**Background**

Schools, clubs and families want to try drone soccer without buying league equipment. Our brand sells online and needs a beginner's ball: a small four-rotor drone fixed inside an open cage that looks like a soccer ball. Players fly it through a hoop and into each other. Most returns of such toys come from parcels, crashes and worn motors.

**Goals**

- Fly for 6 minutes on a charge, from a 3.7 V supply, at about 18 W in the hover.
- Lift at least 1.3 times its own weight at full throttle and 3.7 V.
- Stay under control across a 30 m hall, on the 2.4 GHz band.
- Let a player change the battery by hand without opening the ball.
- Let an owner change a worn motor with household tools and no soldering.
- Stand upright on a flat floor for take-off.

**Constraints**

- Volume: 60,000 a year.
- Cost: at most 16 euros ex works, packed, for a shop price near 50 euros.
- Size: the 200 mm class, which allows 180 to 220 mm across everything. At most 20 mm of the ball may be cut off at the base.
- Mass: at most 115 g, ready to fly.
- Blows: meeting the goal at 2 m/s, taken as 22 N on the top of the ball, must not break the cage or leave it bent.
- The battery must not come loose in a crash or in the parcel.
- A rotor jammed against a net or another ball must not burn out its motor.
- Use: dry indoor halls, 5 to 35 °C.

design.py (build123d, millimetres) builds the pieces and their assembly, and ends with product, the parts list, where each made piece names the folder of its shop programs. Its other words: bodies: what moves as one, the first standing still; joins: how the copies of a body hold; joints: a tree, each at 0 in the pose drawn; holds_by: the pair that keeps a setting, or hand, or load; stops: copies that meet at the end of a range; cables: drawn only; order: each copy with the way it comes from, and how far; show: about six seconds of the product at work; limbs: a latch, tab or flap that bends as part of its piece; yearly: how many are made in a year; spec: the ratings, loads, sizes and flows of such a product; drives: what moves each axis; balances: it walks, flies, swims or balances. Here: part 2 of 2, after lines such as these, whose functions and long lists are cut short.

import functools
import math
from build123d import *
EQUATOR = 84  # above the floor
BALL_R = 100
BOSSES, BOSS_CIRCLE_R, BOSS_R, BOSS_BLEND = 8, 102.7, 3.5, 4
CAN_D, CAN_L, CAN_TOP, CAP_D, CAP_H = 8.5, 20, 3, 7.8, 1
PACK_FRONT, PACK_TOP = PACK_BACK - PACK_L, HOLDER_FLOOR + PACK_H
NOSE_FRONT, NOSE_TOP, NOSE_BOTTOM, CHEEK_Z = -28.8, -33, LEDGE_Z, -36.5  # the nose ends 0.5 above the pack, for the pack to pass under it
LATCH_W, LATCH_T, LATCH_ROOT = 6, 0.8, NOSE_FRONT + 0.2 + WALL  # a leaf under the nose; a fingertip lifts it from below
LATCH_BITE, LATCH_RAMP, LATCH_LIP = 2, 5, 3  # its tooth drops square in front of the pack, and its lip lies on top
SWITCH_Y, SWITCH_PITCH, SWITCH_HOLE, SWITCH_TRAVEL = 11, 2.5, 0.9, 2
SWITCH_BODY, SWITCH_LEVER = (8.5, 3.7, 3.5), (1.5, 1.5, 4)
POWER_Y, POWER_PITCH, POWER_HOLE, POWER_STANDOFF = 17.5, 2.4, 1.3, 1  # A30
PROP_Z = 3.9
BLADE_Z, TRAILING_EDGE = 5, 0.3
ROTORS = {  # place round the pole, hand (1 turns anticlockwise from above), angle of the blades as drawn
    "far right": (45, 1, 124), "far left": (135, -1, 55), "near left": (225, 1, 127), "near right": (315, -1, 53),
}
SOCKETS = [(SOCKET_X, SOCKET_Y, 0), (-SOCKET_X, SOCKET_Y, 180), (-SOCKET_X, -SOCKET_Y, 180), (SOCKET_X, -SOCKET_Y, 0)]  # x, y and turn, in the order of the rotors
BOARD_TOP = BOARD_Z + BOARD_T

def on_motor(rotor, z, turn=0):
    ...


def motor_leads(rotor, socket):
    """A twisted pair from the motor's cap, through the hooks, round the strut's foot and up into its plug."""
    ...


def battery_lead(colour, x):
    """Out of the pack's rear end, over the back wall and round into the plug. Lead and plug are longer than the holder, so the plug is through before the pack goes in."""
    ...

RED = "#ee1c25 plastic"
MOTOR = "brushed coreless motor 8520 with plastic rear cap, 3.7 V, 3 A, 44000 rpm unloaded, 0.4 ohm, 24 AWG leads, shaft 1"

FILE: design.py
SWITCH = "SS12D00G4 slide switch with short pins, SPDT, 0.5 A, 2 mm travel"
THRUST = 0.38  # newtons from each propeller at full throttle: the four lift over 1.5 times the weight
KNOCK = 22  # newtons on the pole, when the ball meets the goal at 2 m/s
FOUR = (1, 2, 3, 4)
PROPELLERS = ["Anticlockwise propeller-1", "Clockwise propeller-1", "Anticlockwise propeller-2", "Clockwise propeller-2"]
CAPS = ["White motor cap-1", "Black motor cap-1", "White motor cap-2", "Black motor cap-2"]
ABOVE, BELOW = [0, 0, 1], [0, 0, -1]


def copies(name, count=4):
    return [f"{name}-{k + 1}" for k in range(count)]


def spin(turns, gains=(0, 0, 0, 0)):
    """Each rotor's angle after so many turns, and the turns that it has gained on the rest."""
    return {f"{r} rotor": ROTORS[r][1] * 360 * (turns + more) for r, more in zip(ROTORS, gains)}


product = {
    "name": "Drone-soccer ball 200",
    "yearly": 60000,
    "pieces": {
        "Frame": {"folder": "frame", "material": "PA6", "finish": RED},
        "Lower cage": {"folder": "lower_cage", "material": "PA6", "finish": RED},
        "Upper cage": {"folder": "upper_cage", "material": "PA6", "finish": RED},
        "Dome": {"folder": "dome", "material": "PC", "finish": "white plastic"},
        "Anticlockwise propeller": {"folder": "anticlockwise_propeller", "material": "PA6", "finish": "black plastic"},
        "Clockwise propeller": {"folder": "clockwise_propeller", "material": "PA6", "finish": "black plastic"},
        "Flight board": {"folder": "flight_board", "material": "FR4", "finish": "black plastic"},
        "Aerial": {"folder": "aerial", "material": "copper", "finish": "tin"},
        "Barometer foam": {"folder": "barometer_foam", "material": "foam", "finish": "black foam"},
        "Battery pad": {"folder": "battery_pad", "material": "foam", "finish": "black foam"},
        "Rim screw": {"bought": "TAPPING 1.7x6", "finish": "blackened steel"},
        "Board screw": {"bought": "TAPPING 1.7x6", "finish": "blackened steel"},
        "Motor can": {"bought": MOTOR, "material": "steel, nickel plated", "finish": "nickel", "grams": 5.3},
        "Motor shaft": {"bought": MOTOR, "material": "stainless steel", "finish": "steel", "grams": 0.18},
        "White motor cap": {"bought": MOTOR, "material": "PA6", "finish": "white plastic", "grams": 0.15},
        "Black motor cap": {"bought": MOTOR, "material": "PA6", "finish": "black plastic", "grams": 0.15},
        "Switch body": {"bought": SWITCH, "material": "zinc steel", "finish": "zinc steel", "grams": 0.24},
        "Switch lever": {"bought": SWITCH, "material": "pom", "finish": "black plastic", "grams": 0.04},
        "Service contact": {"bought": "surface-mount contact pad 2.4 x 0.6, tinned brass", "material": "brass", "finish": "tin", "grams": 0.02},
        "Motor socket": {"bought": "Hirose DF61-2P-2.2V surface-mount header, 2 pins, 2.2 mm, 5 A on 24 AWG", "material": "LCP", "finish": "black plastic", "grams": 0.08},
        "Motor plug": {"bought": "Hirose DF61-2S-2.2C plug, 2 pins, 2.2 mm, 5 A on 24 AWG", "material": "PBT", "finish": "black plastic", "grams": 0.08},
        "Battery socket": {"bought": "A30 right-angle board socket, 2 pins, 15 A steady, 30 A in bursts", "material": "PA6", "finish": "white plastic", "grams": 0.35},
        "Battery plug": {"bought": "A30 battery plug, 2 pins, 15 A steady, 30 A in bursts", "material": "PA6", "finish": "white plastic", "grams": 0.35},
        "Battery": {"bought": "lithium polymer flight battery 102035, 3.7 V, 600 mAh, 40C, with 25 A protection board and thermistor, 37.5 x 20.2 x 10.2 over its sleeve",
                    "material": "foil pouch, lithium polymer", "finish": "dark grey plastic", "grams": 15},
    },
    "bodies": {"frame": ["Frame-1"], **{f"{r} rotor": [f"Motor shaft-{k}", p] for k, r, p in zip(FOUR, ROTORS, PROPELLERS)}, "switch": ["Switch lever-1"]},
    "joins": [
        *[[can, "Frame-1", "snap"] for can in copies("Motor can")],
        *[[p, shaft, "press"] for p, shaft in zip(PROPELLERS, copies("Motor shaft"))],
        *[[part, "Flight board-1", "solder"] for part in ("Switch body-1", "Battery socket-1", "Aerial-1", *copies("Motor socket"), *copies("Service contact"))],
        *[[plug, socket, "press"] for plug, socket in zip(copies("Motor plug"), copies("Motor socket"))],
        ["Battery plug-1", "Battery socket-1", "press"],
        ["Barometer foam-1", "Flight board-1", "glue"],
        ["Dome-1", "Frame-1", "snap"],
        ["Battery pad-1", "Battery-1", "glue"],
        ["Battery-1", "Frame-1", "snap"],
    ],
    "joints": [
        *[{"name": f"{r} rotor", "type": "hinge", "on": "frame", "moves": f"{r} rotor", "at": on_motor(r, CAN_TOP).position, "axis": ABOVE} for r in ROTORS],
        {"name": "power", "type": "slide", "on": "frame", "moves": "switch", "at": [0, SWITCH_Y, EQUATOR + BOARD_TOP + SWITCH_BODY[2]], "axis": [1, 0, 0],
         "range": [0, SWITCH_TRAVEL], "holds_by": ["Switch body-1", "Switch lever-1"]},
    ],
    "stops": [{"joint": "power", "at": at, "between": ["Switch lever-1", "Switch body-1"]} for at in (0, SWITCH_TRAVEL)],
    "limbs": [{"name": "battery latch", "of": "Frame-1", "at": [0, LATCH_ROOT, EQUATOR + NOSE_BOTTOM + LATCH_T / 2], "axis": [1, 0, 0], "range": [0, 10],
               "box": [[-LATCH_W / 2 - 0.1, LATCH_ROOT + 0.7, PACK_TOP - LATCH_BITE - 0.1], [LATCH_W / 2 + 0.1, PACK_FRONT + LATCH_LIP + 0.1, NOSE_BOTTOM + LATCH_T + 0.1]]}],
    # Direct drive at 0.8 mN m an ampere; the propeller takes 2.6 A at 25,500 rpm, and 1.7 A at 20,700 rpm in the hover. The peak is 5 A, where the controller limits it.
    # Besides the winding's 0.4 ohm, each branch has 0.075 (transistor, shunt, plug, leads), and all four share 0.04 (cell, protection, plug, leads).
    # With these losses the thrust is 1.7 times the weight on a full cell (4.1 V at rest), 1.5 times at 3.7 V and 1.33 times at 3.5 V.
    "drives": [{"joint": f"{r} rotor", "by": [f"Motor can-{k}", f"Motor shaft-{k}"], "rated": 0.002, "peak": 0.004, "speed": 25500 * 6, "brake": False} for k, r in zip(FOUR, ROTORS)],
    "balances": True,
    # VBAT: the cell (24 A), 3.7 V, 5.1 A in the hover, 11.5 A at full throttle and 20 A with all four at their peak, through its protection board (25 A),
    # the 20 AWG leads and the A30 plug (J1, 15 A steady, 30 A in bursts) to an inner plane.
    # +3V0: regulator U1, 50 mA, for controller U2, radio U3, inertial sensor U4, barometer U5 and the red lamps.
    # The slide switch, on as drawn, carries only the regulator and the blue lamps, 60 mA.
    # Motors: 2.9 A each at most and 5 A peak, from VBAT through 24 AWG twisted pairs and DF61 plugs (J2 to J5, 5 A), switched to ground by Q1 to Q4 (5 A, 20 A in pulses) with a diode each.
    # Each transistor stands on a 10 milliohm shunt that U2 reads in every pulse, at 11 mV an ampere with the ground plane's share:
    # it shortens the pulses at 5 A, and stops all four when one takes over 4 A for 0.3 s (a jammed rotor).
    # Stop: U2 also stops them when the link is lost, and keeps them off until the pilot arms them from the transmitter. With the switch off the gate resistors hold all four transistors shut. There are no brakes or encoders.
    "cables": [*[lead for r, at in zip(ROTORS, SOCKETS) for lead in motor_leads(r, at)], battery_lead("red", POWER_PITCH / 2), battery_lead("black", -POWER_PITCH / 2)],
    "order": [
        {"group": "board", "steps": [
            {"put": ["Flight board-1"]},
            {"put": ["Switch body-1", "Switch lever-1"], "from": ABOVE, "travel": 10},
            {"put": [*copies("Motor socket"), "Battery socket-1", *copies("Service contact")], "from": BELOW, "travel": 10},
            {"put": ["Barometer foam-1"], "from": ABOVE, "travel": 10},
        ]},
        {"group": "copter", "steps": [
            {"put": ["Frame-1"]},
            *[{"put": [f"Motor can-{k}", f"Motor shaft-{k}", cap], "from": ABOVE, "travel": 30} for k, cap in zip(FOUR, CAPS)],
            {"put": ["@board"], "from": ABOVE, "travel": 50},
            {"put": copies("Board screw"), "from": ABOVE, "travel": 20},
            {"put": ["Aerial-1"], "from": BELOW, "travel": 20},
            {"put": copies("Motor plug"), "from": BELOW, "travel": 15},  # each comes on its motor's leads, and is threaded through the sleeve ahead of the can
            {"put": ["Dome-1"], "from": ABOVE, "travel": 45},
            {"put": PROPELLERS, "from": ABOVE, "travel": 15},
        ]},
        {"put": ["Lower cage-1"]},
        {"put": ["@copter"], "from": ABOVE, "travel": 90},
        {"put": ["Upper cage-1"], "from": ABOVE, "travel": 40},
        {"put": copies("Rim screw", BOSSES), "from": ABOVE, "travel": 20},
        {"group": "pack", "steps": [{"put": ["Battery-1"]}, {"put": ["Battery pad-1"], "from": [0, 1, 0], "travel": 10}]},
        {"put": ["@pack"], "from": [0, -1, 0], "travel": 130},  # through a cell of the cage and under the nose, until the latch drops
        {"put": ["Battery plug-1"], "from": [0, 1, 0], "travel": 12},  # it comes on the cell's leads, and goes through the holder ahead of it
    ],
    "show": [
        {"move": {"power": SWITCH_TRAVEL}, "seconds": 0.4},
        {"move": {"power": 0}, "seconds": 0.4},
        {"light": True, "seconds": 0.4},
        {"move": spin(1), "seconds": 1, "steady": True},  # idle
        {"move": spin(6), "seconds": 1.6, "steady": True},  # climb
        {"move": spin(9, (1, 1, 0, 0)), "seconds": 1.2, "steady": True},  # the far pair speeds up: it pitches forward
        {"move": spin(12, (2, 1, 1, 0)), "seconds": 1.2, "steady": True},  # one diagonal speeds up: it yaws
    ],
    "spec": {"size": [212, 212, 184], "grams": 90, "volts": 3.7, "watts": 18, "run_hours": 0.1,
             "loads": [*[{"on": p, "newtons": THRUST, "way": ABOVE, "at": on_motor(r, PROP_Z + BLADE_Z).position} for p, r in zip(PROPELLERS, ROTORS)],
                       {"on": "Upper cage-1", "newtons": KNOCK, "way": BELOW, "at": [0, 0, EQUATOR + BALL_R]}]},
}
